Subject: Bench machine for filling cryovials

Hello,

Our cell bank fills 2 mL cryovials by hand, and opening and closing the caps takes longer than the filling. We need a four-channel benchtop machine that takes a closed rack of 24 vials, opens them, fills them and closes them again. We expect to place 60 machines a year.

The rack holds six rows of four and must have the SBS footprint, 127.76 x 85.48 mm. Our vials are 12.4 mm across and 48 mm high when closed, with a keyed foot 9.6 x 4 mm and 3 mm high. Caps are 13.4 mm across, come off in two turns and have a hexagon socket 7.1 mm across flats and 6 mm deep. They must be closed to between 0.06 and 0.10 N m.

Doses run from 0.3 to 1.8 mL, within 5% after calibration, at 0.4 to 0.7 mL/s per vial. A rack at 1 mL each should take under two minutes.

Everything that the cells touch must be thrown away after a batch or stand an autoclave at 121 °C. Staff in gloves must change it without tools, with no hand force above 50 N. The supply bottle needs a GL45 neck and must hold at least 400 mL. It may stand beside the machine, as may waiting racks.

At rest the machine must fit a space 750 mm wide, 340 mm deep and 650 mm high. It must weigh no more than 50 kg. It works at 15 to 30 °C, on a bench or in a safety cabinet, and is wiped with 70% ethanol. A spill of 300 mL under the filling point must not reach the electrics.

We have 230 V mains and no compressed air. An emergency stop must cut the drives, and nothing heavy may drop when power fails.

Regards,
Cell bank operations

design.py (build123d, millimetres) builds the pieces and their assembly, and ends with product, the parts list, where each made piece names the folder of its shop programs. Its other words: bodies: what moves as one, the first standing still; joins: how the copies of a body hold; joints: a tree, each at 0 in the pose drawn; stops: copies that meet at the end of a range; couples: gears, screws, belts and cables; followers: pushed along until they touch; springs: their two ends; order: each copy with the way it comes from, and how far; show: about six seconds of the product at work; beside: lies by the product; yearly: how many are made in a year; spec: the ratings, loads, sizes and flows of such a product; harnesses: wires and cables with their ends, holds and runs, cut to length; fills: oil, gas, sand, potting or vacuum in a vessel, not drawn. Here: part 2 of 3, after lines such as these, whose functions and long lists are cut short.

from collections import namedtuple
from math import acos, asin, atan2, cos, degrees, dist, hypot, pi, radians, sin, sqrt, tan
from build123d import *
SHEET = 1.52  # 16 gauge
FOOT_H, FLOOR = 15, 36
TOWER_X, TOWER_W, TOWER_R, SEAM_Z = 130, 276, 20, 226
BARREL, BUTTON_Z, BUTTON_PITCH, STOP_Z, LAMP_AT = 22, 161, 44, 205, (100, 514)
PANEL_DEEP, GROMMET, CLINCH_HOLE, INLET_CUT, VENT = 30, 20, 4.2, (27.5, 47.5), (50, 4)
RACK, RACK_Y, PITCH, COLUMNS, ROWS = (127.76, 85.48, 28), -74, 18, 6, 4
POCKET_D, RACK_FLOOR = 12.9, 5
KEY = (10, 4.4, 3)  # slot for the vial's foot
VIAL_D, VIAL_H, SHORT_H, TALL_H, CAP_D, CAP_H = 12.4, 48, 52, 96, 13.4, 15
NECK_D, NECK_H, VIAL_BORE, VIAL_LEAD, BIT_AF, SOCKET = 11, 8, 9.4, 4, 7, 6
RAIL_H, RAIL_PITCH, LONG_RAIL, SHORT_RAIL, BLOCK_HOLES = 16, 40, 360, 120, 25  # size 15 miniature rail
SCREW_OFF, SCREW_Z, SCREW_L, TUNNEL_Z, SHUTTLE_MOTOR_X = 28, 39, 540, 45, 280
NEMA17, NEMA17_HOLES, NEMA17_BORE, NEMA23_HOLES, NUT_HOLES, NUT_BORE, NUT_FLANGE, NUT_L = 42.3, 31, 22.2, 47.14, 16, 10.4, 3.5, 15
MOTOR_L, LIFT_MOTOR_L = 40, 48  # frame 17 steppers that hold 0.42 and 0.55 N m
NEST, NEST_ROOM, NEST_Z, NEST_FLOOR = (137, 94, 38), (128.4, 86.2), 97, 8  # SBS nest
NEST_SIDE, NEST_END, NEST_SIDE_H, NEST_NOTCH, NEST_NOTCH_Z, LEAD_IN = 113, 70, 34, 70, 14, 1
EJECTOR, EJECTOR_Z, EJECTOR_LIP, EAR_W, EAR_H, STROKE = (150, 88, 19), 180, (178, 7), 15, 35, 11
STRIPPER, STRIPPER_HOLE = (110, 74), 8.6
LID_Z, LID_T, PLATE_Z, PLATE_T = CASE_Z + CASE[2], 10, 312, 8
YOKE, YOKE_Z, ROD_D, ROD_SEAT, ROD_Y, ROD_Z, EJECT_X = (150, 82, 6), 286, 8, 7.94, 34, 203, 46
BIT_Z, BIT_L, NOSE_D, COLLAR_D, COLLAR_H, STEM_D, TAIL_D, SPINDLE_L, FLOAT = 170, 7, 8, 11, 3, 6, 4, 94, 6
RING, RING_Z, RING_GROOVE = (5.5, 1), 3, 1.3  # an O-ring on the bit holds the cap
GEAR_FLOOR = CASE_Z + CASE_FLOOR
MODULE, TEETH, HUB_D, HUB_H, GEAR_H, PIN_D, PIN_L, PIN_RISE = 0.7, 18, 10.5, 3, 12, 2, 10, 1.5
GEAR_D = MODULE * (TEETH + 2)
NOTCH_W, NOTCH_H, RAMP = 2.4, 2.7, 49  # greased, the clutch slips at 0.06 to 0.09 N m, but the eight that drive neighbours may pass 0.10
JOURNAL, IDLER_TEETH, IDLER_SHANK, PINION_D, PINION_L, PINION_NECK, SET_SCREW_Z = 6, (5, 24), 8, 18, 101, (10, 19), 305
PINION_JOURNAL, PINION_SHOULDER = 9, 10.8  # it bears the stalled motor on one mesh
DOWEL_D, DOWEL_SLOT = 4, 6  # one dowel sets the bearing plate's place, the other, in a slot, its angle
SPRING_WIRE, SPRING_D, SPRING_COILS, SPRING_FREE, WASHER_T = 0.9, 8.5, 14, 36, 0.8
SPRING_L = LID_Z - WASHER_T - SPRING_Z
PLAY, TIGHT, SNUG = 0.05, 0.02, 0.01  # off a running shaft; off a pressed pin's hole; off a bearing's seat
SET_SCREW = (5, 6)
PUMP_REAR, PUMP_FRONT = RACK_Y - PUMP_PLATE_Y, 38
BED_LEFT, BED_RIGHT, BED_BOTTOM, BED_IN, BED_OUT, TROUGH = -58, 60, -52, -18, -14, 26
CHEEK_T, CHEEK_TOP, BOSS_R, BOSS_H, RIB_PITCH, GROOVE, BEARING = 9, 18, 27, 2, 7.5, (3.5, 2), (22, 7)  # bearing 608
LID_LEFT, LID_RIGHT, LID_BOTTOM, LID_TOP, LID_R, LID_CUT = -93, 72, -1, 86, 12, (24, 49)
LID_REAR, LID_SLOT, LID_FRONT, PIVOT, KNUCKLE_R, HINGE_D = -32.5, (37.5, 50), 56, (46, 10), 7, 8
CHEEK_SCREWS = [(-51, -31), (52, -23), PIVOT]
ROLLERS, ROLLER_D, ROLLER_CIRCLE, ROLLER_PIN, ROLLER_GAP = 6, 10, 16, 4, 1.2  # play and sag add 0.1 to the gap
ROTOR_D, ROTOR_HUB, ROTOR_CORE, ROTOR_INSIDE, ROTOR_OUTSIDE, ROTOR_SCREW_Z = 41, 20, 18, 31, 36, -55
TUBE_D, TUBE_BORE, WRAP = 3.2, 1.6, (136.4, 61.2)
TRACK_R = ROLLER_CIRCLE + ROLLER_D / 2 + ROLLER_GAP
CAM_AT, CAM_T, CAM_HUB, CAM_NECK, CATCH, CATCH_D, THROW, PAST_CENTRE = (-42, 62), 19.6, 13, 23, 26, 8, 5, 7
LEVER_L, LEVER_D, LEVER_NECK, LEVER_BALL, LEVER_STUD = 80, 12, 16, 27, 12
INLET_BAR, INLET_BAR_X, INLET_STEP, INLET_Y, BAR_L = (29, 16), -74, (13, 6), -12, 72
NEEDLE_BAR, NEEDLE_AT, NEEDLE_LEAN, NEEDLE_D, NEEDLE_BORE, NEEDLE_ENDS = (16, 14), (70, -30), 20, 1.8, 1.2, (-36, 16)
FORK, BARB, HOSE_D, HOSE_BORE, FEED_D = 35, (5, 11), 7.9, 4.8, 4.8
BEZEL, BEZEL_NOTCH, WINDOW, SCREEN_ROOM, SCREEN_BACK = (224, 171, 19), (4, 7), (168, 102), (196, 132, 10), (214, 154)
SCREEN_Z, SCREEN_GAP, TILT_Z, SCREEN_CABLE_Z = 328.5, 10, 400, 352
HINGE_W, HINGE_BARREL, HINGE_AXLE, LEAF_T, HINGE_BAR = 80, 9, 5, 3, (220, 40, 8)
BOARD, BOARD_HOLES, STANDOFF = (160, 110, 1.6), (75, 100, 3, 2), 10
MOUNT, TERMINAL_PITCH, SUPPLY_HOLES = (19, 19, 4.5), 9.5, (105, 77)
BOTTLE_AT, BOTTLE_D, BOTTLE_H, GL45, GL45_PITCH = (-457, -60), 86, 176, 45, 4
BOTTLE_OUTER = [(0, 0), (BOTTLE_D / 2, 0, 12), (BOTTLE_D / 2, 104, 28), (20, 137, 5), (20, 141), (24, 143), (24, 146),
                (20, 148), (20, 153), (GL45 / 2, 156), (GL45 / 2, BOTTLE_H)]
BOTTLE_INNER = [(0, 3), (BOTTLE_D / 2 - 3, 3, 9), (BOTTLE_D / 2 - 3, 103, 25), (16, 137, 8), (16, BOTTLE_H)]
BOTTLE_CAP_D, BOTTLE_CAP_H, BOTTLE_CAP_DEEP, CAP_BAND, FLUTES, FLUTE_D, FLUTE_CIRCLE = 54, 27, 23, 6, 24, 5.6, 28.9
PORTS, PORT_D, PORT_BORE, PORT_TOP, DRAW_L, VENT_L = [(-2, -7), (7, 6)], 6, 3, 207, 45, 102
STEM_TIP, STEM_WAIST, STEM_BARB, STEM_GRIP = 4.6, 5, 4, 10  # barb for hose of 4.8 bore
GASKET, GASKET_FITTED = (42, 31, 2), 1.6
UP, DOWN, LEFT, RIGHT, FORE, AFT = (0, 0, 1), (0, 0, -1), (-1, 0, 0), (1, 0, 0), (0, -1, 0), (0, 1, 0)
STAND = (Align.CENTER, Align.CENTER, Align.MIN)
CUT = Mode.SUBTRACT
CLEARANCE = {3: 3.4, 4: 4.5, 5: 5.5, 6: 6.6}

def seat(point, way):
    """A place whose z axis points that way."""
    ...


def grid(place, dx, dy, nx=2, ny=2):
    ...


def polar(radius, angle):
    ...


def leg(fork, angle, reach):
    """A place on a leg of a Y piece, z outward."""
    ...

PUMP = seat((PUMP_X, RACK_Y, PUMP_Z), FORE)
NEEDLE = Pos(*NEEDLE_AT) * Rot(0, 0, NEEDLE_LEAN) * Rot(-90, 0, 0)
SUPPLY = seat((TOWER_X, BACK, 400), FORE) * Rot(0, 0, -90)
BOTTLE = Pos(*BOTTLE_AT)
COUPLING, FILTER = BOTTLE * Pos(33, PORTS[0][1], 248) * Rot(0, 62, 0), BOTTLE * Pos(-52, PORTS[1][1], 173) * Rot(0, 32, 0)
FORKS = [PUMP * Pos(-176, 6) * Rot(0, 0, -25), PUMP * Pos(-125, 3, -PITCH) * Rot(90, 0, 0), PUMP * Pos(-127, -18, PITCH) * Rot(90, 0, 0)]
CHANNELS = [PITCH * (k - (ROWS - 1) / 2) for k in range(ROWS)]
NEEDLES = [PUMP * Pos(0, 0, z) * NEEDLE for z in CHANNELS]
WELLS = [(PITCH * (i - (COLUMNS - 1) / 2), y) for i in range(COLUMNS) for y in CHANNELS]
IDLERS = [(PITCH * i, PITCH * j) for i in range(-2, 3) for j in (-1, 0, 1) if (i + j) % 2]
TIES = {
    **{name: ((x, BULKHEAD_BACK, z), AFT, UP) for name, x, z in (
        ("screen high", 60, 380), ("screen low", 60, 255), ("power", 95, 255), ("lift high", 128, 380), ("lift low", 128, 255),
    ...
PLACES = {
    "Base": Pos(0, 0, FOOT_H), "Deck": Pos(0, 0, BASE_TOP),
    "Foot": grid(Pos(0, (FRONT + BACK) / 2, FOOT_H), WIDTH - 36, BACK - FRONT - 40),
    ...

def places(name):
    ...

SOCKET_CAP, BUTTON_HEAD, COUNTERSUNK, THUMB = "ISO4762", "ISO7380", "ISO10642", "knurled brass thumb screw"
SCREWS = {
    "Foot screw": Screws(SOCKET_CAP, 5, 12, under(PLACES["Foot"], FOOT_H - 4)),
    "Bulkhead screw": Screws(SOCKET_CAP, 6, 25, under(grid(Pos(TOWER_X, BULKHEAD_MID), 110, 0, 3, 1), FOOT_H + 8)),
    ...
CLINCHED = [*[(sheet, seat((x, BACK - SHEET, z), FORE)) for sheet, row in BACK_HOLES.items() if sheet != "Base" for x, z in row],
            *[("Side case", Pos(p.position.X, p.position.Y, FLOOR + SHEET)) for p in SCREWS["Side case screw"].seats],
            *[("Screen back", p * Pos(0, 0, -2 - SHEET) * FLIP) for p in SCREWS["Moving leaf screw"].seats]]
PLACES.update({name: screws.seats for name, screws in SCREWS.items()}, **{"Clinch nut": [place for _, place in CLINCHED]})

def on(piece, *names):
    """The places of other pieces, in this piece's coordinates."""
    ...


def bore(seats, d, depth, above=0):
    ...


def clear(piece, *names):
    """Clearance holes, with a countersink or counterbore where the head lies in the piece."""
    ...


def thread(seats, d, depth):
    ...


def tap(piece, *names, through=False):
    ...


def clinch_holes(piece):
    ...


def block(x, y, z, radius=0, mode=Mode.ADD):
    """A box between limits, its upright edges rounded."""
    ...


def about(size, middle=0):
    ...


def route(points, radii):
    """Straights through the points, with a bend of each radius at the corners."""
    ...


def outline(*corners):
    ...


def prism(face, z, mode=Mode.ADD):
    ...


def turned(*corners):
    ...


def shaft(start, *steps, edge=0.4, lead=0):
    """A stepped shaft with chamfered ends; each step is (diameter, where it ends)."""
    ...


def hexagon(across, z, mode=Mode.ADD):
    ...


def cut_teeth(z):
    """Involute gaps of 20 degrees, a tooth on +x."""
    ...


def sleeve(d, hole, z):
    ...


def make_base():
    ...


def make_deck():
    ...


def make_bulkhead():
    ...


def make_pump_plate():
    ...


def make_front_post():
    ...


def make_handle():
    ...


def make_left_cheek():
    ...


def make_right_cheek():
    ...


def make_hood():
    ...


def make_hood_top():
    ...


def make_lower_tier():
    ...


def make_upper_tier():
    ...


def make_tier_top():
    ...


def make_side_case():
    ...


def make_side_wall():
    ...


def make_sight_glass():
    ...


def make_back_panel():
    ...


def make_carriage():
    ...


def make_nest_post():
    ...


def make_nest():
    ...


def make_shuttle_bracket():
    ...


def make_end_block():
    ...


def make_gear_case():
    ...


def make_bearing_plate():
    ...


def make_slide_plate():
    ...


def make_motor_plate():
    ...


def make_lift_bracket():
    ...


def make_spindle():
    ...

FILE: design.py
def make_clutch_gear():
    """Its notch drives the pin by a square flank to unscrew, and by a ramp to tighten."""
    half, run = NOTCH_W / 2, NOTCH_H / tan(radians(RAMP))
    with BuildPart() as gear:
        turned((STEM_D / 2, 0), (HUB_D / 2, 0), (HUB_D / 2, HUB_H), (GEAR_D / 2, HUB_H), (GEAR_D / 2, GEAR_H), (STEM_D / 2, GEAR_H))
        cut_teeth((HUB_H, GEAR_H))
        for side in (1, -1):
            notch = outline((-side * half, 0), (side * (half + run), 0), (side * half, NOTCH_H), (-side * half, NOTCH_H))
            extrude(Plane.YZ * notch, HUB_D, dir=(side, 0, 0), mode=CUT)
        with GridLocations(0, NOTCH_W, 1, 2):  # where the ramps run out
            Cone(run, 0, NOTCH_H, align=STAND, mode=CUT)
    return gear.part


def make_clutch_spring():
    return sleeve(SPRING_D, SPRING_D - 2 * SPRING_WIRE, (0, SPRING_L))


def make_idler():
    room = LID_Z - GEAR_FLOOR
    with BuildPart() as idler:
        shaft(-JOURNAL, (TAIL_D - PLAY, 0), (IDLER_SHANK, IDLER_TEETH[0]), (GEAR_D, IDLER_TEETH[1]), (IDLER_SHANK, room - 0.3),
              (TAIL_D - PLAY, room + JOURNAL))
        cut_teeth(IDLER_TEETH)
    return idler.part


def make_pinion():
    with BuildPart() as pinion:
        shaft(-JOURNAL, (PINION_JOURNAL - PLAY, 0), (PINION_SHOULDER, IDLER_TEETH[0]), (GEAR_D, IDLER_TEETH[1]),
              (PINION_NECK[0], IDLER_TEETH[1] + PINION_NECK[1]), (PINION_D, PINION_L))
        cut_teeth(IDLER_TEETH)
        bore([(0, 0, PINION_L)], 8, 15)
        bore(on("Pinion", "Set screw")[:1], SET_SCREW[0], PINION_D / 2)
    return pinion.part


def make_ejector():
    with BuildPart() as frame:
        Box(*EJECTOR, align=STAND)
        Box(EJECTOR_LIP[0], EJECTOR[1], EJECTOR_LIP[1], align=STAND)
        with GridLocations(EJECTOR[0] - EAR_W, 0, 2, 1):
            Box(EAR_W, EJECTOR[1], EAR_H, align=STAND)
        block(about(STRIPPER[0]), about(STRIPPER[1]), (0, EJECTOR[2]), 8, CUT)
        bore(on("Ejector", "Ejector rod"), ROD_SEAT, 0, above=EAR_H)
        bore(on("Ejector", "Ear screw", "Stripper screw"), CLEARANCE[3], EJECTOR[1] / 2 - ROD_Y)
    return frame.part


def make_stripper():
    with BuildPart() as plate:
        block(about(STRIPPER[0] - 0.2), about(STRIPPER[1] - 0.1), (0, EJECTOR[2]), 8.5)
        with Locations(*WELLS):
            Hole(STRIPPER_HOLE / 2)
        tap("Stripper", "Stripper screw")
    return plate.part


def make_ejector_rod():
    with BuildPart() as rod:
        shaft(0, (ROD_D - 2 * PLAY, LID_Z + LID_T + STROKE - ROD_Z), (11, YOKE_Z - ROD_Z))
        tap("Ejector rod", "Yoke screw")
        tap("Ejector rod", "Ear screw", through=True)
    return rod.part


def make_yoke():
    with BuildPart() as yoke:
        block(about(YOKE[0]), about(YOKE[1]), (0, YOKE[2]), 6)
        Hole(PINION_D / 2 + 2)
        bore(on("Yoke", "Eject nut"), NUT_BORE, YOKE[2])
        clear("Yoke", "Yoke screw")
        tap("Yoke", "Eject nut screw", through=True)
    return yoke.part


# Pump
def make_pump_bed():
    with BuildPart() as bed:
        prism(outline((BED_LEFT, BED_BOTTOM), (BED_RIGHT, BED_BOTTOM), (BED_RIGHT, BED_OUT), (TROUGH, BED_OUT), (TROUGH, -TROUGH),
                      (-TROUGH, -TROUGH), (-TROUGH, BED_IN), (BED_LEFT, BED_IN)), (PUMP_REAR, PUMP_FRONT))
        tap("Pump bed", "Bed screw", "Cheek screw", "Inlet thumb screw", "Needle thumb screw")
    return bed.part


def make_pump_cheek():
    face, notch = PUMP_FRONT + CHEEK_T, INLET_BAR_X + INLET_BAR[0]
    shape = outline((0, CHEEK_TOP), (notch, CHEEK_TOP, 8), (notch, BED_IN - 1, 5), (BED_LEFT, BED_IN - 1, 2), (BED_LEFT, BED_BOTTOM, 6),
                    (BED_RIGHT, BED_BOTTOM, 6), (BED_RIGHT, CHEEK_TOP, 1))
    with BuildPart() as plate:
        prism(shape, (PUMP_FRONT, face))
        with BuildSketch(Plane.XY.offset(face)):
            for y in [RIB_PITCH * (k - 2.5) - BOSS_R for k in range(6)]:
                short = sqrt(max(0, (BOSS_R + 3) ** 2 - y ** 2))  # the grooves end beside the boss
                with Locations((0, y)), GridLocations(2 * short + 70, 0, 2, 1):
                    SlotCenterToCenter(70, GROOVE[0])
            with Locations(*CHEEK_SCREWS):
                Circle(4.5)
        extrude(amount=-GROOVE[1], mode=CUT)
        with Locations((0, 0, PUMP_FRONT)):
            Cylinder(BOSS_R, CHEEK_T + BOSS_H, align=STAND)
        prism(shape, (PUMP_FRONT, face + BOSS_H), Mode.INTERSECT)
        add(sleeve(2 * BOSS_R - 7, 2 * BOSS_R - 14, (face + 1, face + BOSS_H)), mode=CUT)
        bore([(0, 0, face + BOSS_H)], 24, 1)
        bore([(0, 0, PUMP_FRONT)], BEARING[0] - SNUG, 0, above=BEARING[1])
        Hole(8)
        bore([(*PIVOT, PUMP_FRONT)], HINGE_D, 0, above=3)
        clear("Pump cheek", "Cheek screw")
    return plate.part


def make_pump_lid():
    """It carries the track. Shut, it rests on the cheek; open, its heel does."""
    heel, knuckle = PIVOT[0] - (CHEEK_TOP - PIVOT[1]), PIVOT[0] + KNUCKLE_R
    slope = (LID_CUT[1] - LID_CUT[0]) / (LID_RIGHT - heel)
    top = [(LID_RIGHT, LID_CUT[1]), (LID_RIGHT, LID_TOP, LID_R), (LID_LEFT, LID_TOP, LID_R)]
    crown = polar(TRACK_R / cos(radians(WRAP[0] - WRAP[1]) / 2), sum(WRAP) / 2)
    entry = (TRACK_R - LID_BOTTOM * sin(radians(WRAP[0]))) / cos(radians(WRAP[0]))
    leave = (TRACK_R - knuckle * cos(radians(WRAP[1]))) / sin(radians(WRAP[1]))
    with BuildPart() as lid:
        prism(outline((LID_LEFT, LID_BOTTOM), (heel, LID_BOTTOM, 6), (heel, LID_CUT[0], 5), *top), (LID_SLOT[0], LID_FRONT))
        chamfer(lid.edges().group_by(Axis.Z)[-1], LEAD_IN)
        block((LID_LEFT, LID_RIGHT), (LID_BOTTOM, CHEEK_TOP), LID_SLOT, mode=CUT)
        prism(outline((LID_LEFT, LID_BOTTOM), (entry, LID_BOTTOM, 8), (*crown, TRACK_R), (knuckle, leave, KNUCKLE_R),
                      (knuckle, LID_CUT[0] + slope * (knuckle - heel), 10), *top), (LID_REAR, LID_SLOT[0]))
        for x, low in (((LID_LEFT + 8, CAM_AT[0] - 12), 8), ((-16, 56), 46)):  # lightening
            block(x, (low, LID_TOP - 8), (LID_REAR, LID_REAR + 55), 10, CUT)
        with Locations(PIVOT):
            Hole(HINGE_D / 2)
        thread(on("Pump lid", "Shoulder screw"), 6, 13)
        bore(on("Pump lid", "Lever stop pin"), 5 - TIGHT, 0, above=22)
    return lid.part


def make_hinge_pin():
    with BuildPart() as pin:
        shaft(PUMP_REAR, (14, LID_REAR - 0.3), (HINGE_D - PLAY, PUMP_FRONT + 3))
        tap("Hinge pin", "Hinge pin screw", "Cheek screw")
    return pin.part


def make_rotor():
    with BuildPart() as rotor:
        shaft(PUMP_REAR + 1, (ROTOR_HUB, -ROTOR_OUTSIDE), (ROTOR_D, -ROTOR_INSIDE), (ROTOR_CORE, ROTOR_INSIDE),
              (ROTOR_D, ROTOR_OUTSIDE), (11, PUMP_FRONT), (8 + SNUG / 2, PUMP_FRONT + CHEEK_T))
        with PolarLocations(ROLLER_CIRCLE, ROLLERS, start_angle=90):
            Hole((ROLLER_PIN - TIGHT) / 2)
        bore([(0, 0, PUMP_REAR)], 8, 0, above=14)
        bore(on("Rotor", "Set screw")[1:], SET_SCREW[0], 9, above=2)
    return rotor.part


def make_roller():
    return sleeve(ROLLER_D, ROLLER_PIN + 0.1, about(2 * ROTOR_INSIDE - 0.4))


def make_latch_cam():
    """Its eccentric slot draws the lid down on the catch pin, and ends just past centre."""
    centre, width = polar(THROW, 90 - PAST_CENTRE), CATCH_D + 0.4
    reach, shut = dist(centre, (0, -CATCH)), degrees(atan2(-CATCH - centre[1], -centre[0]))
    with BuildPart() as cam:
        with BuildSketch():
            with Locations(centre):
                Circle(reach + CATCH_D / 2 + 7)
            add(outline((CAM_HUB, -60), (CAM_HUB, CAM_NECK, 3), (-9, CAM_NECK, 2), (-9, 9, 8), (-72, -60)), mode=Mode.INTERSECT)
            SlotArc(CenterArc(centre, reach - (width - CATCH_D) / 2, shut, -80, mode=Mode.PRIVATE), width, mode=CUT)
            SlotArc(CenterArc((0, 0), CATCH - 0.6, -96, -90, mode=Mode.PRIVATE), width, mode=CUT)
        extrude(amount=CAM_T / 2, both=True)
        Hole(4)
        thread(on("Latch cam", "Lever"), 8, LEVER_STUD + 1)
    return cam.part


def make_lever():
    r, ball = LEVER_D / 2, LEVER_BALL / 2
    rise = LEVER_L - ball - LEVER_NECK
    flare = degrees(asin(ball / hypot(r, rise)) - atan2(r, rise))
    with BuildPart() as lever:
        with BuildSketch(Plane.XZ):
            with BuildLine():
                dome = CenterArc((0, LEVER_L - ball), ball, -flare, 90 + flare)
                Polyline(dome @ 1, (0, -LEVER_STUD), (3, -LEVER_STUD), (4, 1 - LEVER_STUD), (4, -2.5), (3.1, -2.5), (3.1, 0), (r, 0),
                         (r, LEVER_NECK), dome @ 0)
            make_face()
        revolve(axis=Axis.Z)
    return lever.part


def make_inlet_bar():
    right, top = INLET_BAR_X + INLET_BAR[0], BED_IN + INLET_BAR[1]
    with BuildPart() as bar:
        block((INLET_BAR_X, right), (BED_IN, top), about(BAR_L))
        block((right - INLET_STEP[0], right), (top - INLET_STEP[1], top), about(BAR_L), mode=CUT)
        bore([seat((INLET_BAR_X, INLET_Y, z), LEFT) for z in CHANNELS], TUBE_D - 0.1, INLET_BAR[0])
        clear("Inlet bar", "Inlet thumb screw")
    return bar.part


def make_needle_bar():
    with BuildPart() as bar:
        block((BED_RIGHT, BED_RIGHT + NEEDLE_BAR[0]), about(NEEDLE_BAR[1], NEEDLE_AT[1]), about(BAR_L))
        bore(on("Needle bar", "Needle"), NEEDLE_D + 0.1, 10, above=10)
        clear("Needle bar", "Needle thumb screw")
    return bar.part


def make_needle():
    return sleeve(NEEDLE_D, NEEDLE_BORE, NEEDLE_ENDS)


# Screen and board
def make_bezel():
    w, h = BEZEL[0] / 2, BEZEL[1] / 2
    corner = [(w - BEZEL_NOTCH[0], h - 38, 8), (w, h - 28, 4), (w, h, 6), (w - 20, h, 4), (w - 30, h - BEZEL_NOTCH[1], 8)]
    half = corner + [(-x, y, r) for x, y, r in corner[::-1]]
    with BuildPart() as bezel:
        prism(outline((w - BEZEL_NOTCH[0], 0), *half, *[(-x, -y, r) for x, y, r in half]), (0, BEZEL[2]))
        block(about(SCREEN_ROOM[0]), about(SCREEN_ROOM[1]), (0, SCREEN_ROOM[2]), 7, CUT)
        block(about(WINDOW[0]), about(WINDOW[1]), (0, BEZEL[2]), 2.5, CUT)
        tap("Bezel", "Display screw", "Screen screw")
    return bezel.part


def make_screen_back():
    with BuildPart() as back:
        block(about(SCREEN_BACK[0]), about(SCREEN_BACK[1]), (0, SHEET), 3)
        bore(on("Screen back", "Grommet"), GROMMET, 0, above=SHEET)
        clear("Screen back", "Screen screw")
        clinch_holes("Screen back")
    return back.part


def make_hinge_bar():
    """Inside the hood, it takes the hinge's screws and the push of the bezel's ears."""
    with BuildPart() as bar:
        Box(*HINGE_BAR, align=STAND)
        tap("Hinge bar", "Fixed leaf screw", through=True)
    return bar.part


def make_controller_board():
    with BuildPart() as board:
        Box(*BOARD, align=STAND)
        with GridLocations(*BOARD_HOLES):
            Hole(1.6)
    return board.part


# Racks and bottle
def make_rack():
    with BuildPart() as rack:
        block(about(RACK[0]), about(RACK[1]), (0, RACK[2]), 3)
        with Locations(*[(x, y, RACK[2]) for x, y in WELLS]):
            CounterSinkHole(POCKET_D / 2, POCKET_D / 2 + 0.6, RACK[2] - RACK_FLOOR - KEY[2], 90)
        with BuildSketch(), Locations(*WELLS):
            SlotOverall(*KEY[:2])
        extrude(amount=RACK_FLOOR + KEY[2], mode=CUT)
    return rack.part


def make_bottle():
    with BuildPart() as bottle:
        turned(*BOTTLE_OUTER, *BOTTLE_INNER[::-1])
    return bottle.part


def make_bottle_cap():
    with BuildPart() as cap:
        Cylinder(BOTTLE_CAP_D / 2, BOTTLE_CAP_H, align=STAND)
        chamfer(cap.edges().sort_by(Axis.Z)[-1], 2)
        Cylinder(GL45 / 2, BOTTLE_CAP_DEEP, align=STAND, mode=CUT)
        with Locations((0, 0, CAP_BAND)), PolarLocations(FLUTE_CIRCLE, FLUTES):
            Cylinder(FLUTE_D / 2, BOTTLE_CAP_H, align=STAND, mode=CUT)
        with Locations(*PORTS):
            Hole(PORT_D / 2 - 0.05)
    return cap.part


def barb(tip, way):
    """Its outline, from the tip inward."""
    return [(d / 2, tip + way * z) for d, z in ((STEM_TIP, 0), (PORT_D, STEM_BARB), (STEM_WAIST, STEM_BARB), (STEM_WAIST, STEM_GRIP))]


def make_draw_stem():
    with BuildPart() as stem:
        turned((PORT_BORE / 2, 0), *barb(0, 1), (PORT_D / 2, STEM_GRIP), (PORT_D / 2, DRAW_L - STEM_GRIP), *barb(DRAW_L, -1)[::-1], (PORT_BORE / 2, DRAW_L))
    return stem.part


def make_vent_stem():
    with BuildPart() as stem:
        turned((PORT_BORE / 2, 0), (PORT_D / 2, 0), (PORT_D / 2, VENT_L - STEM_GRIP), *barb(VENT_L, -1)[::-1], (PORT_BORE / 2, VENT_L))
    return stem.part


# Bought: fasteners
def make_screw(kind, d, length):
    with BuildPart() as screw:
        shaft(-length, (d, 0), edge=0.12 * d)
        if kind == SOCKET_CAP:
            top = d
            shaft(0, (1.5 * d + 1, top), edge=0.1)
        elif kind == BUTTON_HEAD:
            top = 0.55 * d
            turned((0, 0), (0.95 * d, 0), (0.95 * d, 0.15 * d), (0.6 * d, top, 0.4 * d), (0, top))
        elif kind == COUNTERSUNK:
            top = 0
            turned((0, -0.62 * d), (d / 2, -0.62 * d), (1.12 * d, 0), (0, 0))
        else:
            shaft(0, (3 * d, 6), edge=0.8)
            return screw.part
        hexagon({3: 2, 4: 2.5}[d] if kind != SOCKET_CAP else max(2.5, d - 1), (top - 0.4 * d, top), CUT)
    return screw.part


def make_pin(d, length):
    with BuildPart() as pin:
        shaft(0, (d, length), edge=0.1 * d)
    return pin.part


def make_spring_pin():
    with BuildPart() as pin:
        shaft(-PIN_L, (PIN_D, 0), edge=0.2)
        Hole(PIN_D / 2 - 0.4)
        block(about(0.24), (-PIN_D, 0), (-PIN_L, 0), mode=CUT)
    return pin.part


def make_set_screw():
    with BuildPart() as screw:
        shaft(-SET_SCREW[1], (SET_SCREW[0], 0), lead=0.6)
        hexagon(2.5, (-2, 0), CUT)
    return screw.part


def make_shoulder_screw():
    with BuildPart() as screw:
        shaft(-11, (6, 0), (7.96, 20), (13, 25.5))
        hexagon(4, (22.2, 25.5), CUT)
    return screw.part


def make_nut(d, across, height):
    with BuildPart() as nut:
        hexagon(across, (0, height))
        Hole(d / 2)
    return nut.part


def make_clinch_nut():
    with BuildPart() as nut:
        turned((1.5, -0.9), (CLINCH_HOLE / 2, -0.9), (CLINCH_HOLE / 2, 0), (3.15, 0), (3.15, 1.5), (1.5, 1.5))
    return nut.part


def make_standoff(d, across, height):
    with BuildPart() as standoff:
        hexagon(across, (0, height))
        shaft(-d - 3, (d, 1))
        bore([(0, 0, height)], d, 2.5 * d)
    return standoff.part


def make_bit_ring():
    with BuildPart() as ring:
        Torus(sum(RING) / 2, RING[1] / 2)
    return ring.part


def make_foot():
    with BuildPart() as foot:
        turned((2.65, 0), (12.5, 0), (10.5, -FOOT_H, 2), (5.5, -FOOT_H), (5.5, -4), (2.65, -4))
    return foot.part


def make_grommet():
    r = GROMMET / 2
    with BuildPart() as grommet:
        turned((r, 0), (r + 1.5, 0), (r + 1.5, -2, 1), (r - 3, -2, 1), (r - 3, SHEET + 2, 1), (r + 1.5, SHEET + 2, 1), (r + 1.5, SHEET), (r, SHEET))
    return grommet.part


def make_tie_mount():
    with BuildPart() as mount:
        block(about(MOUNT[0]), about(MOUNT[1]), (0, 1.5), 2)
        Box(9, 9, MOUNT[2], align=STAND)
        for size in ((9, 4), (4, 9)):
            block(about(size[0]), about(size[1]), (1.5, 3.3), mode=CUT)
    return mount.part


# Bought: guides and motors
def make_rail(length):
    with BuildPart() as rail:
        Box(length, 15, 10, align=STAND)
        for y in about(15):
            block(about(length), about(2.4, y), (6, 8.5), mode=CUT)
        with Locations((0, 0, 10)), GridLocations(RAIL_PITCH, 0, length // RAIL_PITCH, 1):
            CounterBoreHole(1.75, 3, 4.5)
    return rail.part


def make_rail_block():
    with BuildPart() as runner:
        block(about(58.8), about(32), (4, RAIL_H))
        Box(58.8, 15.1, 10.05, align=STAND, mode=CUT)
        for y in about(15):
            block(about(58.8), about(2.3, y), (6.05, 8.45))
        bore(grid(Pos(0, 0, RAIL_H), BLOCK_HOLES, BLOCK_HOLES), 3, 4)
    return runner.part


def make_nema17(length=MOTOR_L):
    with BuildPart() as motor:
        block(about(NEMA17), about(NEMA17), (-length, 0))
        chamfer(motor.edges().filter_by(Axis.Z), 4.5)
        Cylinder(11, 2, align=STAND)
        bore([(0, 0, 2)], 8.1, 22)
        bore(grid(Pos(), NEMA17_HOLES, NEMA17_HOLES), 3, 4.5)
    return motor.part


def make_lead_screw(length):
    with BuildPart() as screw:
        shaft(-19.9, (8, length))
    return screw.part


def make_lead_nut():
    with BuildPart() as nut:
        shaft(NUT_FLANGE - NUT_L, (10.2, 0), (22, NUT_FLANGE), edge=0.2)
        Hole(4)
        with PolarLocations(NUT_HOLES / 2, 4):
            Hole(1.75)
    return nut.part


def make_nema23():
    with BuildPart() as motor:
        block(about(56.4), about(56.4), (-56, 0), 4)
        with Locations((0, 0, -56)), GridLocations(56.4, 56.4, 2, 2):
            Box(19, 19, 51, align=STAND, mode=CUT)
        Cylinder(38.1 / 2, 1.6, align=STAND)
        bore([(0, 0, 2)], 8.1, 22)
        bore(grid(Pos(), NEMA23_HOLES, NEMA23_HOLES), 5.1, 5)
    return motor.part


def make_gear_motor():
    with BuildPart() as motor:
        shaft(-117, (41.8, -50), (42, 0), (25, 2.5))
        bore([(0, 0, 3)], 8.1, 23)
        bore([polar(16, 45 + 90 * k) for k in range(4)], 4, 8)
    return motor.part


def make_motor_shaft(length, flat):
    with BuildPart() as axle:
        shaft(-19.9, (8, length))
        block((flat, 4), about(8), (length - 15, length), mode=CUT)
    return axle.part


# Bought: controls and power
def make_panel_body(head_d, head_h, well_d):
    """The barrel of a button or lamp for a 22 mm hole."""
    with BuildPart() as body:
        shaft(-PANEL_DEEP, (BARREL - 2, -16), (BARREL, 0), (head_d, head_h), edge=0.8)
        bore([(0, 0, head_h)], well_d + 0.1, head_h + 6)
    return body.part


def make_button(d, z):
    with BuildPart() as button:
        turned((0, z[0]), (d / 2, z[0]), (d / 2, z[1], 1), (0, z[1]))
    return button.part


def make_stop_head():
    with BuildPart() as head:
        turned((0, -2), (8, -2), (8, 13), (16, 13, 1.5), (16, 26, 7), (0, 26))
        with BuildSketch(Plane.XY.offset(26)):  # arrows for the twist
            for start in (0, 120, 240):
                SlotArc(CenterArc((0, 0), 9, start, 75, mode=Mode.PRIVATE), 2)
        extrude(amount=-0.7, mode=CUT)
    return head.part


def make_display():
    with BuildPart() as display:
        block(about(190), about(108), (-1.6, 0), 2)
        block(about(WINDOW[0] - 1), about(WINDOW[1] - 1), (0, 8), 2.5)
        block(about(156), about(88), (7, 8), mode=CUT)
        clear("Display", "Display screw")
    return display.part


def make_display_glass():
    with BuildPart() as glass:
        block(about(156), about(88), (7, 8))
    return glass.part


def make_fixed_leaf():
    back = -SCREEN_GAP / 2
    with BuildPart() as leaf:
        prism(outline((-11, 5), (11, 5), (11, 26, 8), (0, 48, 6), (-11, 26, 8)), (back, back + LEAF_T))
        block(about(12), (0, 5), (back, back + LEAF_T))
        block(about(11), (9, 14), (back, back + LEAF_T + 0.5), 2)
        Cylinder(HINGE_BARREL / 2, 12, rotation=(0, 90, 0))
        Cylinder(HINGE_AXLE / 2, HINGE_W, rotation=(0, 90, 0))
        clear("Hinge fixed leaf", "Fixed leaf screw")
    return leaf.part


def make_moving_leaf():
    with BuildPart() as leaf:
        block(about(HINGE_W), (-32, 0), (SCREEN_GAP / 2 - 2, SCREEN_GAP / 2))
        Cylinder(HINGE_BARREL / 2, HINGE_W, rotation=(0, 90, 0))
        Box(12.2, HINGE_BARREL + 2, 12, mode=CUT)
        Cylinder(HINGE_AXLE / 2, HINGE_W, rotation=(0, 90, 0), mode=CUT)
        clear("Hinge moving leaf", "Moving leaf screw")
    return leaf.part


def make_power_supply():
    with BuildPart() as supply:
        Box(129, 97, 30, align=STAND)
        block((47.5, 65), about(97), (17, 30), mode=CUT)
        with Locations((55, -12, 17)), GridLocations(0, TERMINAL_PITCH, 1, 8):  # walls between the terminals
            Box(15, 1.5, 8, align=STAND)
        bore(on("Power supply", "Supply screw"), 3, 6)
    return supply.part


def make_mains_inlet():
    w, h = INLET_CUT[0] - 0.3, INLET_CUT[1] - 0.3
    with BuildPart() as inlet:
        block(about(31), about(51.5), (0, 3), 2)
        block(about(w), about(h), (-24, 0), 2)
        for side in (-1, 1):  # snaps
            extrude(Plane.XZ * outline((side * w / 2, -SHEET), (side * (w / 2 + 0.7), -SHEET), (side * w / 2, -8)), 4, both=True)
        prism(outline((-12.3, -22), (12.3, -22), (12.3, -10), (7.3, -5), (-7.3, -5), (-12.3, -10)), (-13.5, 3), CUT)  # C14
        with Locations((-7, -15.5, -14), (7, -15.5, -14), (0, -11.5, -14)):
            Box(2, 4, 15, align=STAND)
        block(about(18), about(12, 14), (3, 4), 1)  # rocker
    return inlet.part


# Bought: vials and tube set
def make_vial(height):
    top = height - CAP_H
    with BuildPart() as vial:
        with BuildSketch():
            SlotOverall(KEY[0] - 0.4, KEY[1] - 0.4)
        extrude(amount=KEY[2] + 1)
        turned((0, KEY[2]), (VIAL_D / 2, KEY[2]), (VIAL_D / 2, top), (NECK_D / 2, top), (NECK_D / 2, top + NECK_H),
               (VIAL_BORE / 2, top + NECK_H), (VIAL_BORE / 2, 8), (0, 5))
    return vial.part


def make_vial_cap():
    with BuildPart() as cap:
        shaft(0, (CAP_D, CAP_H), edge=0.5)
        Cylinder(NECK_D / 2, NECK_H, align=STAND, mode=CUT)
        hexagon(BIT_AF + 0.1, (CAP_H - SOCKET, CAP_H), CUT)
    return cap.part


def make_capped_vial(height):
    return make_vial(height) + Pos(0, 0, height - CAP_H) * make_vial_cap()


def hose(d, hole, points, radii):
    path = route(points, radii)
    with BuildPart() as tube:
        with BuildSketch(Plane(path @ 0, z_dir=path % 0)):
            Circle(d / 2)
            if hole:
                Circle(hole / 2, mode=CUT)
        sweep(path=path)
    return tube.part


def spigot(frame, place, *reaches):
    """Points on a place's z axis, in a frame's coordinates."""
    return [(frame.inverse() * place * Pos(0, 0, reach)).position for reach in reaches]


def make_pump_tube(k):
    z, r = CHANNELS[k], TRACK_R - TUBE_D / 2
    start = spigot(PUMP, leg(FORKS[1 + k // 2], FORK if k % 2 else -FORK, 0), BARB[0], PITCH / 2 / sin(radians(FORK)))
    rise = (r - INLET_Y * sin(radians(WRAP[0]))) / cos(radians(WRAP[0]))
    crown = polar(r / cos(radians(WRAP[0] - WRAP[1]) / 2), sum(WRAP) / 2)
    end = spigot(Pos(0, 0, -z), NEEDLE, NEEDLE_ENDS[1] + 4.2, NEEDLE_ENDS[1] - 7)
    return hose(TUBE_D, TUBE_BORE, [*start, (INLET_BAR_X - 10, INLET_Y, z), (rise, INLET_Y, z), (*crown, z), *end], [10, 20, 10, r, 10])


def make_branch_hose(fork, angle, reach):
    points = spigot(PUMP, leg(FORKS[0], angle, 0), BARB[0], reach) + spigot(PUMP, leg(fork, 180, 0), 18, BARB[0])
    return hose(TUBE_D, TUBE_BORE, points, [10, 10])


def make_feed_hose():
    return hose(FEED_D, TUBE_BORE, spigot(BOTTLE, COUPLING, 11, 27) + spigot(BOTTLE, leg(FORKS[0], 180, 0), 16, BARB[0]), [11, 15])


def make_supply_hose():
    return hose(HOSE_D, HOSE_BORE, [(*PORTS[0], PORT_TOP - STEM_GRIP), (*PORTS[0], PORT_TOP + 10), *spigot(BOTTLE, COUPLING, -27, -11)], [25, 20])


def make_vent_hose():
    points = [(*PORTS[1], PORT_TOP - STEM_GRIP), (*PORTS[1], PORT_TOP + 14), *spigot(BOTTLE, FILTER, 54, 22)]
    return hose(HOSE_D, HOSE_BORE, points, [13, 25])


def make_dip_hose():
    return hose(HOSE_D, HOSE_BORE, [(*PORTS[0], 7), (*PORTS[0], PORT_TOP - DRAW_L + STEM_GRIP)], [])


def make_y_piece():
    with BuildPart() as fork:
        legs = [leg(Pos(), angle, 0) for angle in (180, -FORK, FORK)]
        Cylinder(BARB[0] - 0.5, 4)
        with Locations(*legs):
            Cylinder(0.9, BARB[1] - 1.5, align=STAND)
            with Locations((0, 0, BARB[1] - 1.5)):
                Cone(1.1, 0.8, 1.5, align=STAND)
        Cylinder(1.2, 1.6, mode=CUT)
        bore(legs, 1.2, 0, above=BARB[1])
    return fork.part


def make_hose_tie(d):
    with BuildPart() as tie:
        Cylinder(d / 2 + 1, 2.5)
        block((d / 2, d / 2 + 4), about(4), about(4))
        Hole(d / 2 - 0.1)
    return tie.part


def make_coupling():
    with BuildPart() as coupling:
        turned((1.5, -20), *barb(-20, 1), (5, -10, 1), (5, -2), (7, -2, 1), (7, 10, 2),
               (0.9, 10), (0.9, 15), (1.2, 15), (0.8, 17), (0.6, 17), (0.6, 9), (1.5, 7))
    return coupling.part


def make_coupling_latch():
    with BuildPart() as latch:
        block((5, 13), about(9), (-1, 8), 2)
        Cylinder(7, 20, mode=CUT)
    return latch.part


def make_vent_filter():
    half = [(1.5, 34), *barb(34, -1)[:3], (2.5, 21), (4.5, 16), (3.5, 16), (6, 11), (4.5, 11), (4.5, 6), (28, 3, 2)]
    with BuildPart() as disc:
        turned(*half, *[(r, -z, *rest) for r, z, *rest in half[::-1]])
    return disc.part


def put(name, piece):
    return [place * piece for place in places(name)]


def screws(name):
    return put(name, make_screw(*SCREWS[name][:3]))


if __name__ == "__main__":
    assembly = Compound(children=[
        *put("Base", make_base()),  # Base
        *put("Deck", make_deck()),  # Deck
        *put("Foot", make_foot()),  # Foot
        *put("Bulkhead", make_bulkhead()),  # Bulkhead
        *put("Pump plate", make_pump_plate()),  # Pump plate
        *put("Front post", make_front_post()),  # Front post
        *put("Handle", make_handle()),  # Handle
        *put("Left cheek", make_left_cheek()),  # Left cheek
        *put("Right cheek", make_right_cheek()),  # Right cheek
        *put("Hood", make_hood()),  # Hood
        *put("Hood top", make_hood_top()),  # Hood top
        *put("Lower tier", make_lower_tier()),  # Lower tier
        *put("Upper tier", make_upper_tier()),  # Upper tier
        *put("Tier top", make_tier_top()),  # Tier top
        *put("Side case", make_side_case()),  # Side case
        *put("Side wall", make_side_wall()),  # Side wall
        *put("Sight glass", make_sight_glass()),  # Sight glass
        *put("Back panel", make_back_panel()),  # Back panel
        *put("Shuttle rail", make_rail(LONG_RAIL)),  # Shuttle rail
        *put("Shuttle block", make_rail_block()),  # Shuttle block
        *put("Carriage", make_carriage()),  # Carriage
        *put("Nest post", make_nest_post()),  # Nest post
        *put("Nest", make_nest()),  # Nest
        *put("Shuttle motor", make_nema17()),  # Shuttle motor
        *put("Shuttle screw", make_lead_screw(SCREW_L)),  # Shuttle screw
        *put("Shuttle nut", make_lead_nut()),  # Shuttle nut
        *put("Shuttle bracket", make_shuttle_bracket()),  # Shuttle bracket
        *put("End block", make_end_block()),  # End block
        *put("Lift rail", make_rail(SHORT_RAIL)),  # Lift rail
        *put("Lift block", make_rail_block()),  # Lift block
        *put("Slide plate", make_slide_plate()),  # Slide plate
        *put("Lift stop pin", make_pin(6, 30)),  # Lift stop pin
        *put("Lift motor", make_nema17(LIFT_MOTOR_L)),  # Lift motor
        *put("Lift screw", make_lead_screw(150)),  # Lift screw
        *put("Lift nut", make_lead_nut()),  # Lift nut
        *put("Lift bracket", make_lift_bracket()),  # Lift bracket
        *put("Gear case", make_gear_case()),  # Gear case
        *put("Bearing plate", make_bearing_plate()),  # Bearing plate
        *put("Case dowel", make_pin(DOWEL_D, 16)),  # Case dowel
        *put("Pillar", make_standoff(5, 8, 50)),  # Pillar
        *put("Motor plate", make_motor_plate()),  # Motor plate
        *put("Spindle", make_spindle()),  # Spindle
        *put("Bit ring", make_bit_ring()),  # Bit ring
        *put("Clutch gear", make_clutch_gear()),  # Clutch gear
        *put("Clutch pin", make_spring_pin()),  # Clutch pin
        *put("Clutch spring", make_clutch_spring()),  # Clutch spring
        *put("Thrust washer", sleeve(9, 4.3, (0, WASHER_T))),  # Thrust washer
        *put("Idler", make_idler()),  # Idler
        *put("Pinion", make_pinion()),  # Pinion
        *put("Gear motor", make_gear_motor()),  # Gear motor
        *put("Gear motor shaft", make_motor_shaft(22, 3)),  # Gear motor shaft
        *put("Set screw", make_set_screw()),  # Set screw
        *put("Ejector", make_ejector()),  # Ejector
        *put("Stripper", make_stripper()),  # Stripper
        *put("Ejector rod", make_ejector_rod()),  # Ejector rod
        *put("Yoke", make_yoke()),  # Yoke
        *put("Eject motor", make_nema17()),  # Eject motor
        *put("Eject screw", make_lead_screw(50)),  # Eject screw
        *put("Eject nut", make_lead_nut()),  # Eject nut
        *put("Pump bed", make_pump_bed()),  # Pump bed
        *put("Pump cheek", make_pump_cheek()),  # Pump cheek
        *put("Pump lid", make_pump_lid()),  # Pump lid
        *put("Hinge pin", make_hinge_pin()),  # Hinge pin
        *put("Rotor", make_rotor()),  # Rotor
        *put("Roller", make_roller()),  # Roller
        *put("Roller pin", make_pin(ROLLER_PIN, 70)),  # Roller pin
        *put("Bearing inner ring", sleeve(12.5, 8, (0, BEARING[1]))),  # Bearing inner ring
        *put("Bearing outer ring", sleeve(BEARING[0], 13, (0, BEARING[1]))),  # Bearing outer ring
        *put("Pump motor", make_nema23()),  # Pump motor
        *put("Pump motor shaft", make_motor_shaft(21, 3.5)),  # Pump motor shaft
        *put("Latch cam", make_latch_cam()),  # Latch cam
        *put("Lever", make_lever()),  # Lever
        *put("Shoulder screw", make_shoulder_screw()),  # Shoulder screw
        *put("Catch pin", make_pin(CATCH_D, 36)),  # Catch pin
        *put("Lever stop pin", make_pin(5, 20)),  # Lever stop pin
        *put("Inlet bar", make_inlet_bar()),  # Inlet bar
        *put("Needle bar", make_needle_bar()),  # Needle bar
        *put("Needle", make_needle()),  # Needle
        *put("Pump tube A", make_pump_tube(0)),  # Pump tube A
        *put("Pump tube B", make_pump_tube(1)),  # Pump tube B
        *put("Pump tube C", make_pump_tube(2)),  # Pump tube C
        *put("Pump tube D", make_pump_tube(3)),  # Pump tube D
        *put("Rear branch hose", make_branch_hose(FORKS[1], FORK, 18)),  # Rear branch hose
        *put("Front branch hose", make_branch_hose(FORKS[2], -FORK, 21)),  # Front branch hose
        *put("Bottle", make_bottle()),  # Bottle
        *put("Feed hose", make_feed_hose()),  # Feed hose
        *put("Supply hose", make_supply_hose()),  # Supply hose
        *put("Vent hose", make_vent_hose()),  # Vent hose
        *put("Dip hose", make_dip_hose()),  # Dip hose
        *put("Y piece", make_y_piece()),  # Y piece
        *put("Feed tie", make_hose_tie(FEED_D)),  # Feed tie
        *put("Hose tie", make_hose_tie(TUBE_D)),  # Hose tie
        *put("Coupling", make_coupling()),  # Coupling
        *put("Coupling latch", make_coupling_latch()),  # Coupling latch
        *put("Vent filter", make_vent_filter()),  # Vent filter
        *put("Bottle cap", make_bottle_cap()),  # Bottle cap
        *put("Cap gasket", sleeve(*GASKET[:2], (-GASKET[2], 0))),  # Cap gasket
        *put("Draw stem", make_draw_stem()),  # Draw stem
        *put("Vent stem", make_vent_stem()),  # Vent stem
        *put("Bezel", make_bezel()),  # Bezel
        *put("Screen back", make_screen_back()),  # Screen back
        *put("Display", make_display()),  # Display
        *put("Display glass", make_display_glass()),  # Display glass
        *put("Hinge bar", make_hinge_bar()),  # Hinge bar
        *put("Hinge fixed leaf", make_fixed_leaf()),  # Hinge fixed leaf
        *put("Hinge moving leaf", make_moving_leaf()),  # Hinge moving leaf
        *put("Bumper", make_button(14, (0, SCREEN_GAP))),  # Bumper
        *put("Button body", make_panel_body(25, 2.2, 17)),  # Button body
        *put("Button", make_button(17, (-3, 2.5))),  # Button
        *put("Emergency stop body", make_panel_body(30, 8, 16)),  # Emergency stop body
        *put("Emergency stop head", make_stop_head()),  # Emergency stop head
        *put("Lamp body", make_panel_body(27, 2.2, 16)),  # Lamp body
        *put("Lamp lens", make_button(16, (-6, 4))),  # Lamp lens
        *put("Panel nut", make_nut(BARREL, 25, 3)),  # Panel nut
        *put("Home sensor", make_pin(8, 50)),  # Home sensor
        *put("Sensor nut", make_nut(8, 13, 4)),  # Sensor nut
        *put("Controller board", make_controller_board()),  # Controller board
        *put("Standoff", make_standoff(3, 5.5, STANDOFF)),  # Standoff
        *put("Power supply", make_power_supply()),  # Power supply
        *put("Mains inlet", make_mains_inlet()),  # Mains inlet
        *put("Earth stud", make_pin(4, 16)),  # Earth stud
        *put("Earth nut", make_nut(4, 7, 3.2)),  # Earth nut
        *put("Earth washer", sleeve(9, 4.3, (0, WASHER_T))),  # Earth washer
        *put("Supply washer", sleeve(6, 3.2, (0, 0.5))),  # Supply washer
        *put("Clinch nut", make_clinch_nut()),  # Clinch nut
        *put("Grommet", make_grommet()),  # Grommet
        *put("Tie mount", make_tie_mount()),  # Tie mount
        *put("Rack", make_rack()),  # Rack
        *put("Vial", make_vial(VIAL_H)),  # Vial
        *put("Vial cap", make_vial_cap()),  # Vial cap
        *put("Short white vial", make_capped_vial(SHORT_H)),  # Short white vial
        *put("Tall white vial", make_capped_vial(TALL_H)),  # Tall white vial
        *put("Tall vial", make_vial(TALL_H)),  # Tall vial
        *put("Tall vial cap", make_vial_cap()),  # Tall vial cap
        *screws("Foot screw"),  # Foot screw
        *screws("Bulkhead screw"),  # Bulkhead screw
        *screws("Pump plate screw"),  # Pump plate screw
        *screws("Post screw"),  # Post screw
        *screws("Side case screw"),  # Side case screw
        *screws("Handle screw"),  # Handle screw
        *screws("Hood screw"),  # Hood screw
        *screws("Cover screw"),  # Cover screw
        *screws("Tier screw"),  # Tier screw
        *screws("Back screw"),  # Back screw
        *screws("Shuttle rail screw"),  # Shuttle rail screw
        *screws("Lift rail screw"),  # Lift rail screw
        *screws("Carriage screw"),  # Carriage screw
        *screws("Slide screw"),  # Slide screw
        *screws("Nest post screw"),  # Nest post screw
        *screws("Nest screw"),  # Nest screw
        *screws("End block screw"),  # End block screw
        *screws("Shuttle bracket screw"),  # Shuttle bracket screw
        *screws("Shuttle motor screw"),  # Shuttle motor screw
        *screws("Lift motor screw"),  # Lift motor screw
        *screws("Eject motor screw"),  # Eject motor screw
        *screws("Gear motor screw"),  # Gear motor screw
        *screws("Shuttle nut screw"),  # Shuttle nut screw
        *screws("Lift nut screw"),  # Lift nut screw
        *screws("Eject nut screw"),  # Eject nut screw
        *screws("Lift bracket screw"),  # Lift bracket screw
        *screws("Case screw"),  # Case screw
        *screws("Bearing plate screw"),  # Bearing plate screw
        *screws("Motor plate screw"),  # Motor plate screw
        *screws("Pillar screw"),  # Pillar screw
        *screws("Yoke screw"),  # Yoke screw
        *screws("Ear screw"),  # Ear screw
        *screws("Stripper screw"),  # Stripper screw
        *screws("Pump motor screw"),  # Pump motor screw
        *screws("Bed screw"),  # Bed screw
        *screws("Hinge pin screw"),  # Hinge pin screw
        *screws("Cheek screw"),  # Cheek screw
        *screws("Inlet thumb screw"),  # Inlet thumb screw
        *screws("Needle thumb screw"),  # Needle thumb screw
        *screws("Display screw"),  # Display screw
        *screws("Screen screw"),  # Screen screw
        *screws("Fixed leaf screw"),  # Fixed leaf screw
        *screws("Moving leaf screw"),  # Moving leaf screw
        *screws("Board screw"),  # Board screw
        *screws("Supply screw"),  # Supply screw
    ])


def every(*names):
    return [f"{name}-{k + 1}" for name in names for k in range(len(places(name)))]


def made(material, finish, *names, **more):
    return {name: {"folder": name.lower().replace(" ", "_"), "material": material, "finish": finish, **more} for name in names}


def bought(what, material, finish, *names, **more):
    return {name: {"bought": what, "material": material, "finish": finish, **more} for name in names}


def threads(male, d, pitch, z, seats=(Pos(),)):
    return [{"male": male, "d": d, "pitch": pitch, "from": at(p, z=z[0]), "to": at(p, z=z[1])} for p in seats]


def at(place, x=0, y=0, z=0):
    return [round(v, 3) for v in (place * Pos(x, y, z)).position]


def screw_drive(name, lead, length, body=MOTOR_L, more=""):
    what = f"lead screw stepper motor 17 x {body}, 1.7 A, Tr8 x {lead}, cut {length} long, with acetal nut and leads{more}"
    return {**bought(what, "laminated steel", "black paint", f"{name} motor", grams=300 * body // MOTOR_L,
                     threads=threads(False, 3, 0.5, (0, -4.5), grid(Pos(), NEMA17_HOLES, NEMA17_HOLES))),
            **bought(what, STAINLESS, "blackened steel", f"{name} screw", threads=threads(True, 8, 2, (3, length))),
            **bought(what, ACETAL, "black plastic", f"{name} nut", threads=threads(False, 8, 2, (NUT_FLANGE - NUT_L, NUT_FLANGE)))}


def joint(name, kind, parent, place, axis, span=None, **more):
    return {"name": name, "type": kind, "on": parent, "moves": name, "at": at(place), "axis": axis, **({"range": span} if span else {}), **more}


def join(how, ones, others):
    """Joins each copy to its partner, or all to one."""
    return [[one, others[k * len(others) // len(ones)], how] for k, one in enumerate(ones)]


def fit(way, travel, *names):
    """One step a name: a piece's copies, one copy, a group, or a list of copies."""
    return [{"put": n if isinstance(n, list) else every(n) if n in PLACES else [n], "from": way, "travel": travel} for n in names]


def along(*names, travel=0, sign=1):
    """Copies that come in along their own z axis, one step for each direction."""
    steps = []
    for name in names:
        ways = [tuple(round(sign * v, 3) + 0.0 for v in p.z_axis.direction) for p in places(name)]
        for way in dict.fromkeys(ways):
            steps += fit(way, travel or SCREWS[name].length + 8, [c for c, w in zip(every(name), ways) if w == way])
    return steps

def nuts(sheet):
    return [copy for copy, (owner, _) in zip(every("Clinch nut"), CLINCHED) if owner == sheet]


def clinched(sheet, way=FORE):
    """A sheet, and its nuts pressed in."""
    return fit(UP, 10, sheet) + fit(way, 5, nuts(sheet))


def laid(how, *names):
    return [{"put": every(name), "in_place": how} for name in names]


def group(name, *steps):
    return {"group": name, "steps": list(steps)}


def act(name, moved, span, grip, place, by, curve):
    return {"act": name, "joint": moved, "from": span[0], "to": span[1], "grip": grip, "at": place, "hold": "Base-1", "by": by,
            "curve": curve, "source": "worked"}


def mount(tie):
    return f"Tie mount-{list(TIES).index(tie) + 1}"


def stuck(*ties):
    return [step for tie in ties for step in fit(TIES[tie][1], 10, mount(tie))]


def terminal(k):
    """The supply's terminals are L, N, earth, two minus and two plus."""
    return SUPPLY * Pos(56, -40.5 + k * TERMINAL_PITCH, 17)


def end(copy, by, place, out, **more):
    return {"on": copy, "by": by, "at": at(place), "out": out, **more}


def cores(one, other, size, amps, **colours):
    return [[net, f"{one}.{pin}", f"{other}.{pin}", f"{size} {colour}", amps] for pin, (net, colour) in enumerate(colours.items(), 1)]


def coils(plug, motor, axis, size="AWG22"):
    return cores(plug, motor, size, 1.2, **{f"{axis}_{coil}": colour for coil, colour in (("A1", "black"), ("A2", "green"), ("B1", "red"), ("B2", "blue"))})


def harness(name, after, ends, runs, wires):
    """An end given as None is that connector of the controller board."""
    holds = {tie: {"tie": mount(tie), "at": at(seat(*TIES[tie][:2]), z=MOUNT[2] + 3), "along": TIES[tie][2]}
             for tie in TIES if any(tie in run for run in runs)}
    plugs = {ref: given or {"board": "Controller board-1", "ref": ref, "keyed": "marker sleeve"} for ref, given in ends.items()}
    return {"name": name, "after": after, "ends": plugs, "holds": holds, "runs": runs, "wires": wires}


def unscrewed(rise):
    """The head follows the caps up their threads."""
    return {"lift screw": (rise - DIVE) * LIFT_TURN, "pinion": -360 * (rise // VIAL_LEAD), **{f"cap {k}": rise for k, _ in SPINDLES}}


ALUMINIUM, STAINLESS, BAR, ACETAL = "aluminium 6061-T6", "stainless steel 304", "stainless steel 303", "acetal (POM)"
BRIGHT, DARK, BLUE_GREY, WHITE, ORANGE = "stainless steel", "#3b3b3e anodised", "#8b90a3 anodised", "#ecebe6 plastic", "#f2641c plastic"
WHEELS = {(0, 0): ("pinion", "Pinion-1"), **{xy: (f"idler {k}", f"Idler-{k}") for k, xy in enumerate(IDLERS, 1)},
          **{xy: (f"spindle {k}.turn", f"Clutch gear-{k}") for k, xy in enumerate(WELLS, 1)}}
DRIVEN_BY = {xy: min((w for w in WHEELS if 0 < dist(w, xy) < PITCH), key=lambda w: hypot(*w)) for xy in WELLS + IDLERS}
SPINDLES = list(enumerate(PLACES["Spindle"], 1))
EAR = (SCREEN_GAP / 2 + SHEET, SCREEN_Z + BEZEL[1] / 2 - TILT_Z)
TILT = round(degrees(atan2(*EAR) + asin(SCREEN_GAP / 2 / hypot(*EAR))), 1)  # until the bezel's ears meet the hood
FIRST_ROW = round(at(NEEDLES[0], z=NEEDLE_ENDS[0] - 5)[0] - TOWER_X - WELLS[0][0])  # jet and drip both fall in the mouth
SHUTTLE_TURN, LIFT_TURN = 360 / 8, 360 / 2  # degrees a millimetre
CAP_TOP = NEST_Z + NEST_FLOOR + RACK_FLOOR + VIAL_H
DIVE = BIT_Z + SOCKET - CAP_TOP  # until the bits are home in the caps
REACH = EJECTOR_Z - BIT_Z - SOCKET - 0.5  # until the stripper is just over the caps; it stays there while the bits draw out
KEYS = ("start", "stop", "reset")
KNOB, LID_RIM = at(PLACES["Lever"], z=LEVER_L - LEVER_BALL / 2), at(PUMP, LID_LEFT, LID_BOTTOM + 5, LID_FRONT - 3)
PUMP_TUBES = [f"Pump tube {letter}" for letter in "ABCD"]
BARREL_THREAD = threads(True, BARREL, 1, (0, -16))
RAIL = "profile rail and carriage miniature 15, long, {} long"

product = {
    "name": "Cryovial filler, 4 channels, 24 vials",
    "yearly": 60,
    "pieces": {
        **made(ALUMINIUM, DARK, "Base", "Bulkhead", "Pump plate", "Front post", "Shuttle bracket", "Slide plate", "Lift bracket"),
        **made(ALUMINIUM, BLUE_GREY, "Carriage", "Ejector"),
        **made(ALUMINIUM, "#85837f anodised", "Gear case", "Bearing plate", "Latch cam"),
        **made(ALUMINIUM, "aluminium", "Nest", "Motor plate", "Yoke", "Pump bed", "Pump cheek", "Pump lid", "Rotor", "Bezel", "Hinge bar"),
        **made(STAINLESS, BRIGHT, "Deck", "Left cheek", "Right cheek", "Hood", "Hood top", "Lower tier", "Upper tier", "Tier top",
               "Side case", "Side wall", "Back panel", "Screen back", "Handle"),
        **made(BAR, BRIGHT, "Nest post", "Ejector rod", "Hinge pin"),
        # The train bears the motor's whole torque on one jammed spindle; both steels are cut as sold, at 30 to 38 HRC
        **made("stainless steel 17-4PH", BRIGHT, "Spindle", "Idler", "Pinion"),
        **made("alloy steel 42CrMo4", "blackened steel", "Clutch gear"),
        **made(BAR, "chrome", "Lever", threads=threads(True, 8, 1.25, (-2.5, -LEVER_STUD))),
        **made("stainless spring steel 301", BRIGHT, "Clutch spring"),
        **made("stainless steel 316L", BRIGHT, "Needle"),
        **made(ACETAL, WHITE, "Stripper", "Roller", "Inlet bar"),
        **made(ACETAL, "black plastic", "End block"),
        **made("PEI", "#c8862e plastic", "Needle bar"),
        **made("PET", "#5f574e plastic", "Sight glass"),  # PETG sheet
        **made("PC", "clear", "Rack"),
        **made("borosilicate glass 3.3", "clear", "Bottle", threads=threads(True, GL45, GL45_PITCH, (BOTTLE_OUTER[-2][1], BOTTLE_H))),
        **made("PP", "#35a7dd plastic", "Bottle cap", threads=threads(False, GL45, GL45_PITCH, (0, BOTTLE_CAP_DEEP))),
        **made("PP", "#35a7dd plastic", "Draw stem", "Vent stem"),
        **made("FR4", "green plastic", "Controller board"),
        **{name: {"bought": f"{s.kind} M{s.d}x{s.length}", "finish": BRIGHT} for name, s in SCREWS.items()},
        **bought(f"{THUMB} M4x25", "brass", "brass", "Inlet thumb screw", "Needle thumb screw", threads=threads(True, 4, 0.7, (0, -25))),
        **{name: {"bought": what, "finish": BRIGHT} for name, what in {
            "Set screw": "ISO4026 M5x6", "Case dowel": "ISO2338 4x16", "Clinch nut": "CLINCH M3",
            "Roller pin": "ISO2338 4x70", "Catch pin": "ISO2338 8x36", "Lever stop pin": "ISO2338 5x20", "Sensor nut": "ISO4035 M8x1",
            "Bearing inner ring": "BEARING 608", "Bearing outer ring": "BEARING 608", "Earth stud": "STUD M4x16",
            "Earth nut": "ISO4032 M4"}.items()},
        **bought("hardened dowel pin 6 m6 x 30, steel, ISO 8734", "hardened steel, 60 HRC", "ground steel", "Lift stop pin"),
        **bought("slotted spring pin ISO 8752 2 x 10, heavy duty, 2.82 kN", "spring steel", "oiled spring steel", "Clutch pin"),
        **bought("toothed lock washer 4.3 x 9", STAINLESS, BRIGHT, "Earth washer"),
        **bought("toothed lock washer 3.2 x 6", STAINLESS, BRIGHT, "Supply washer"),
        "Thrust washer": {"bought": "NYLON M4"},
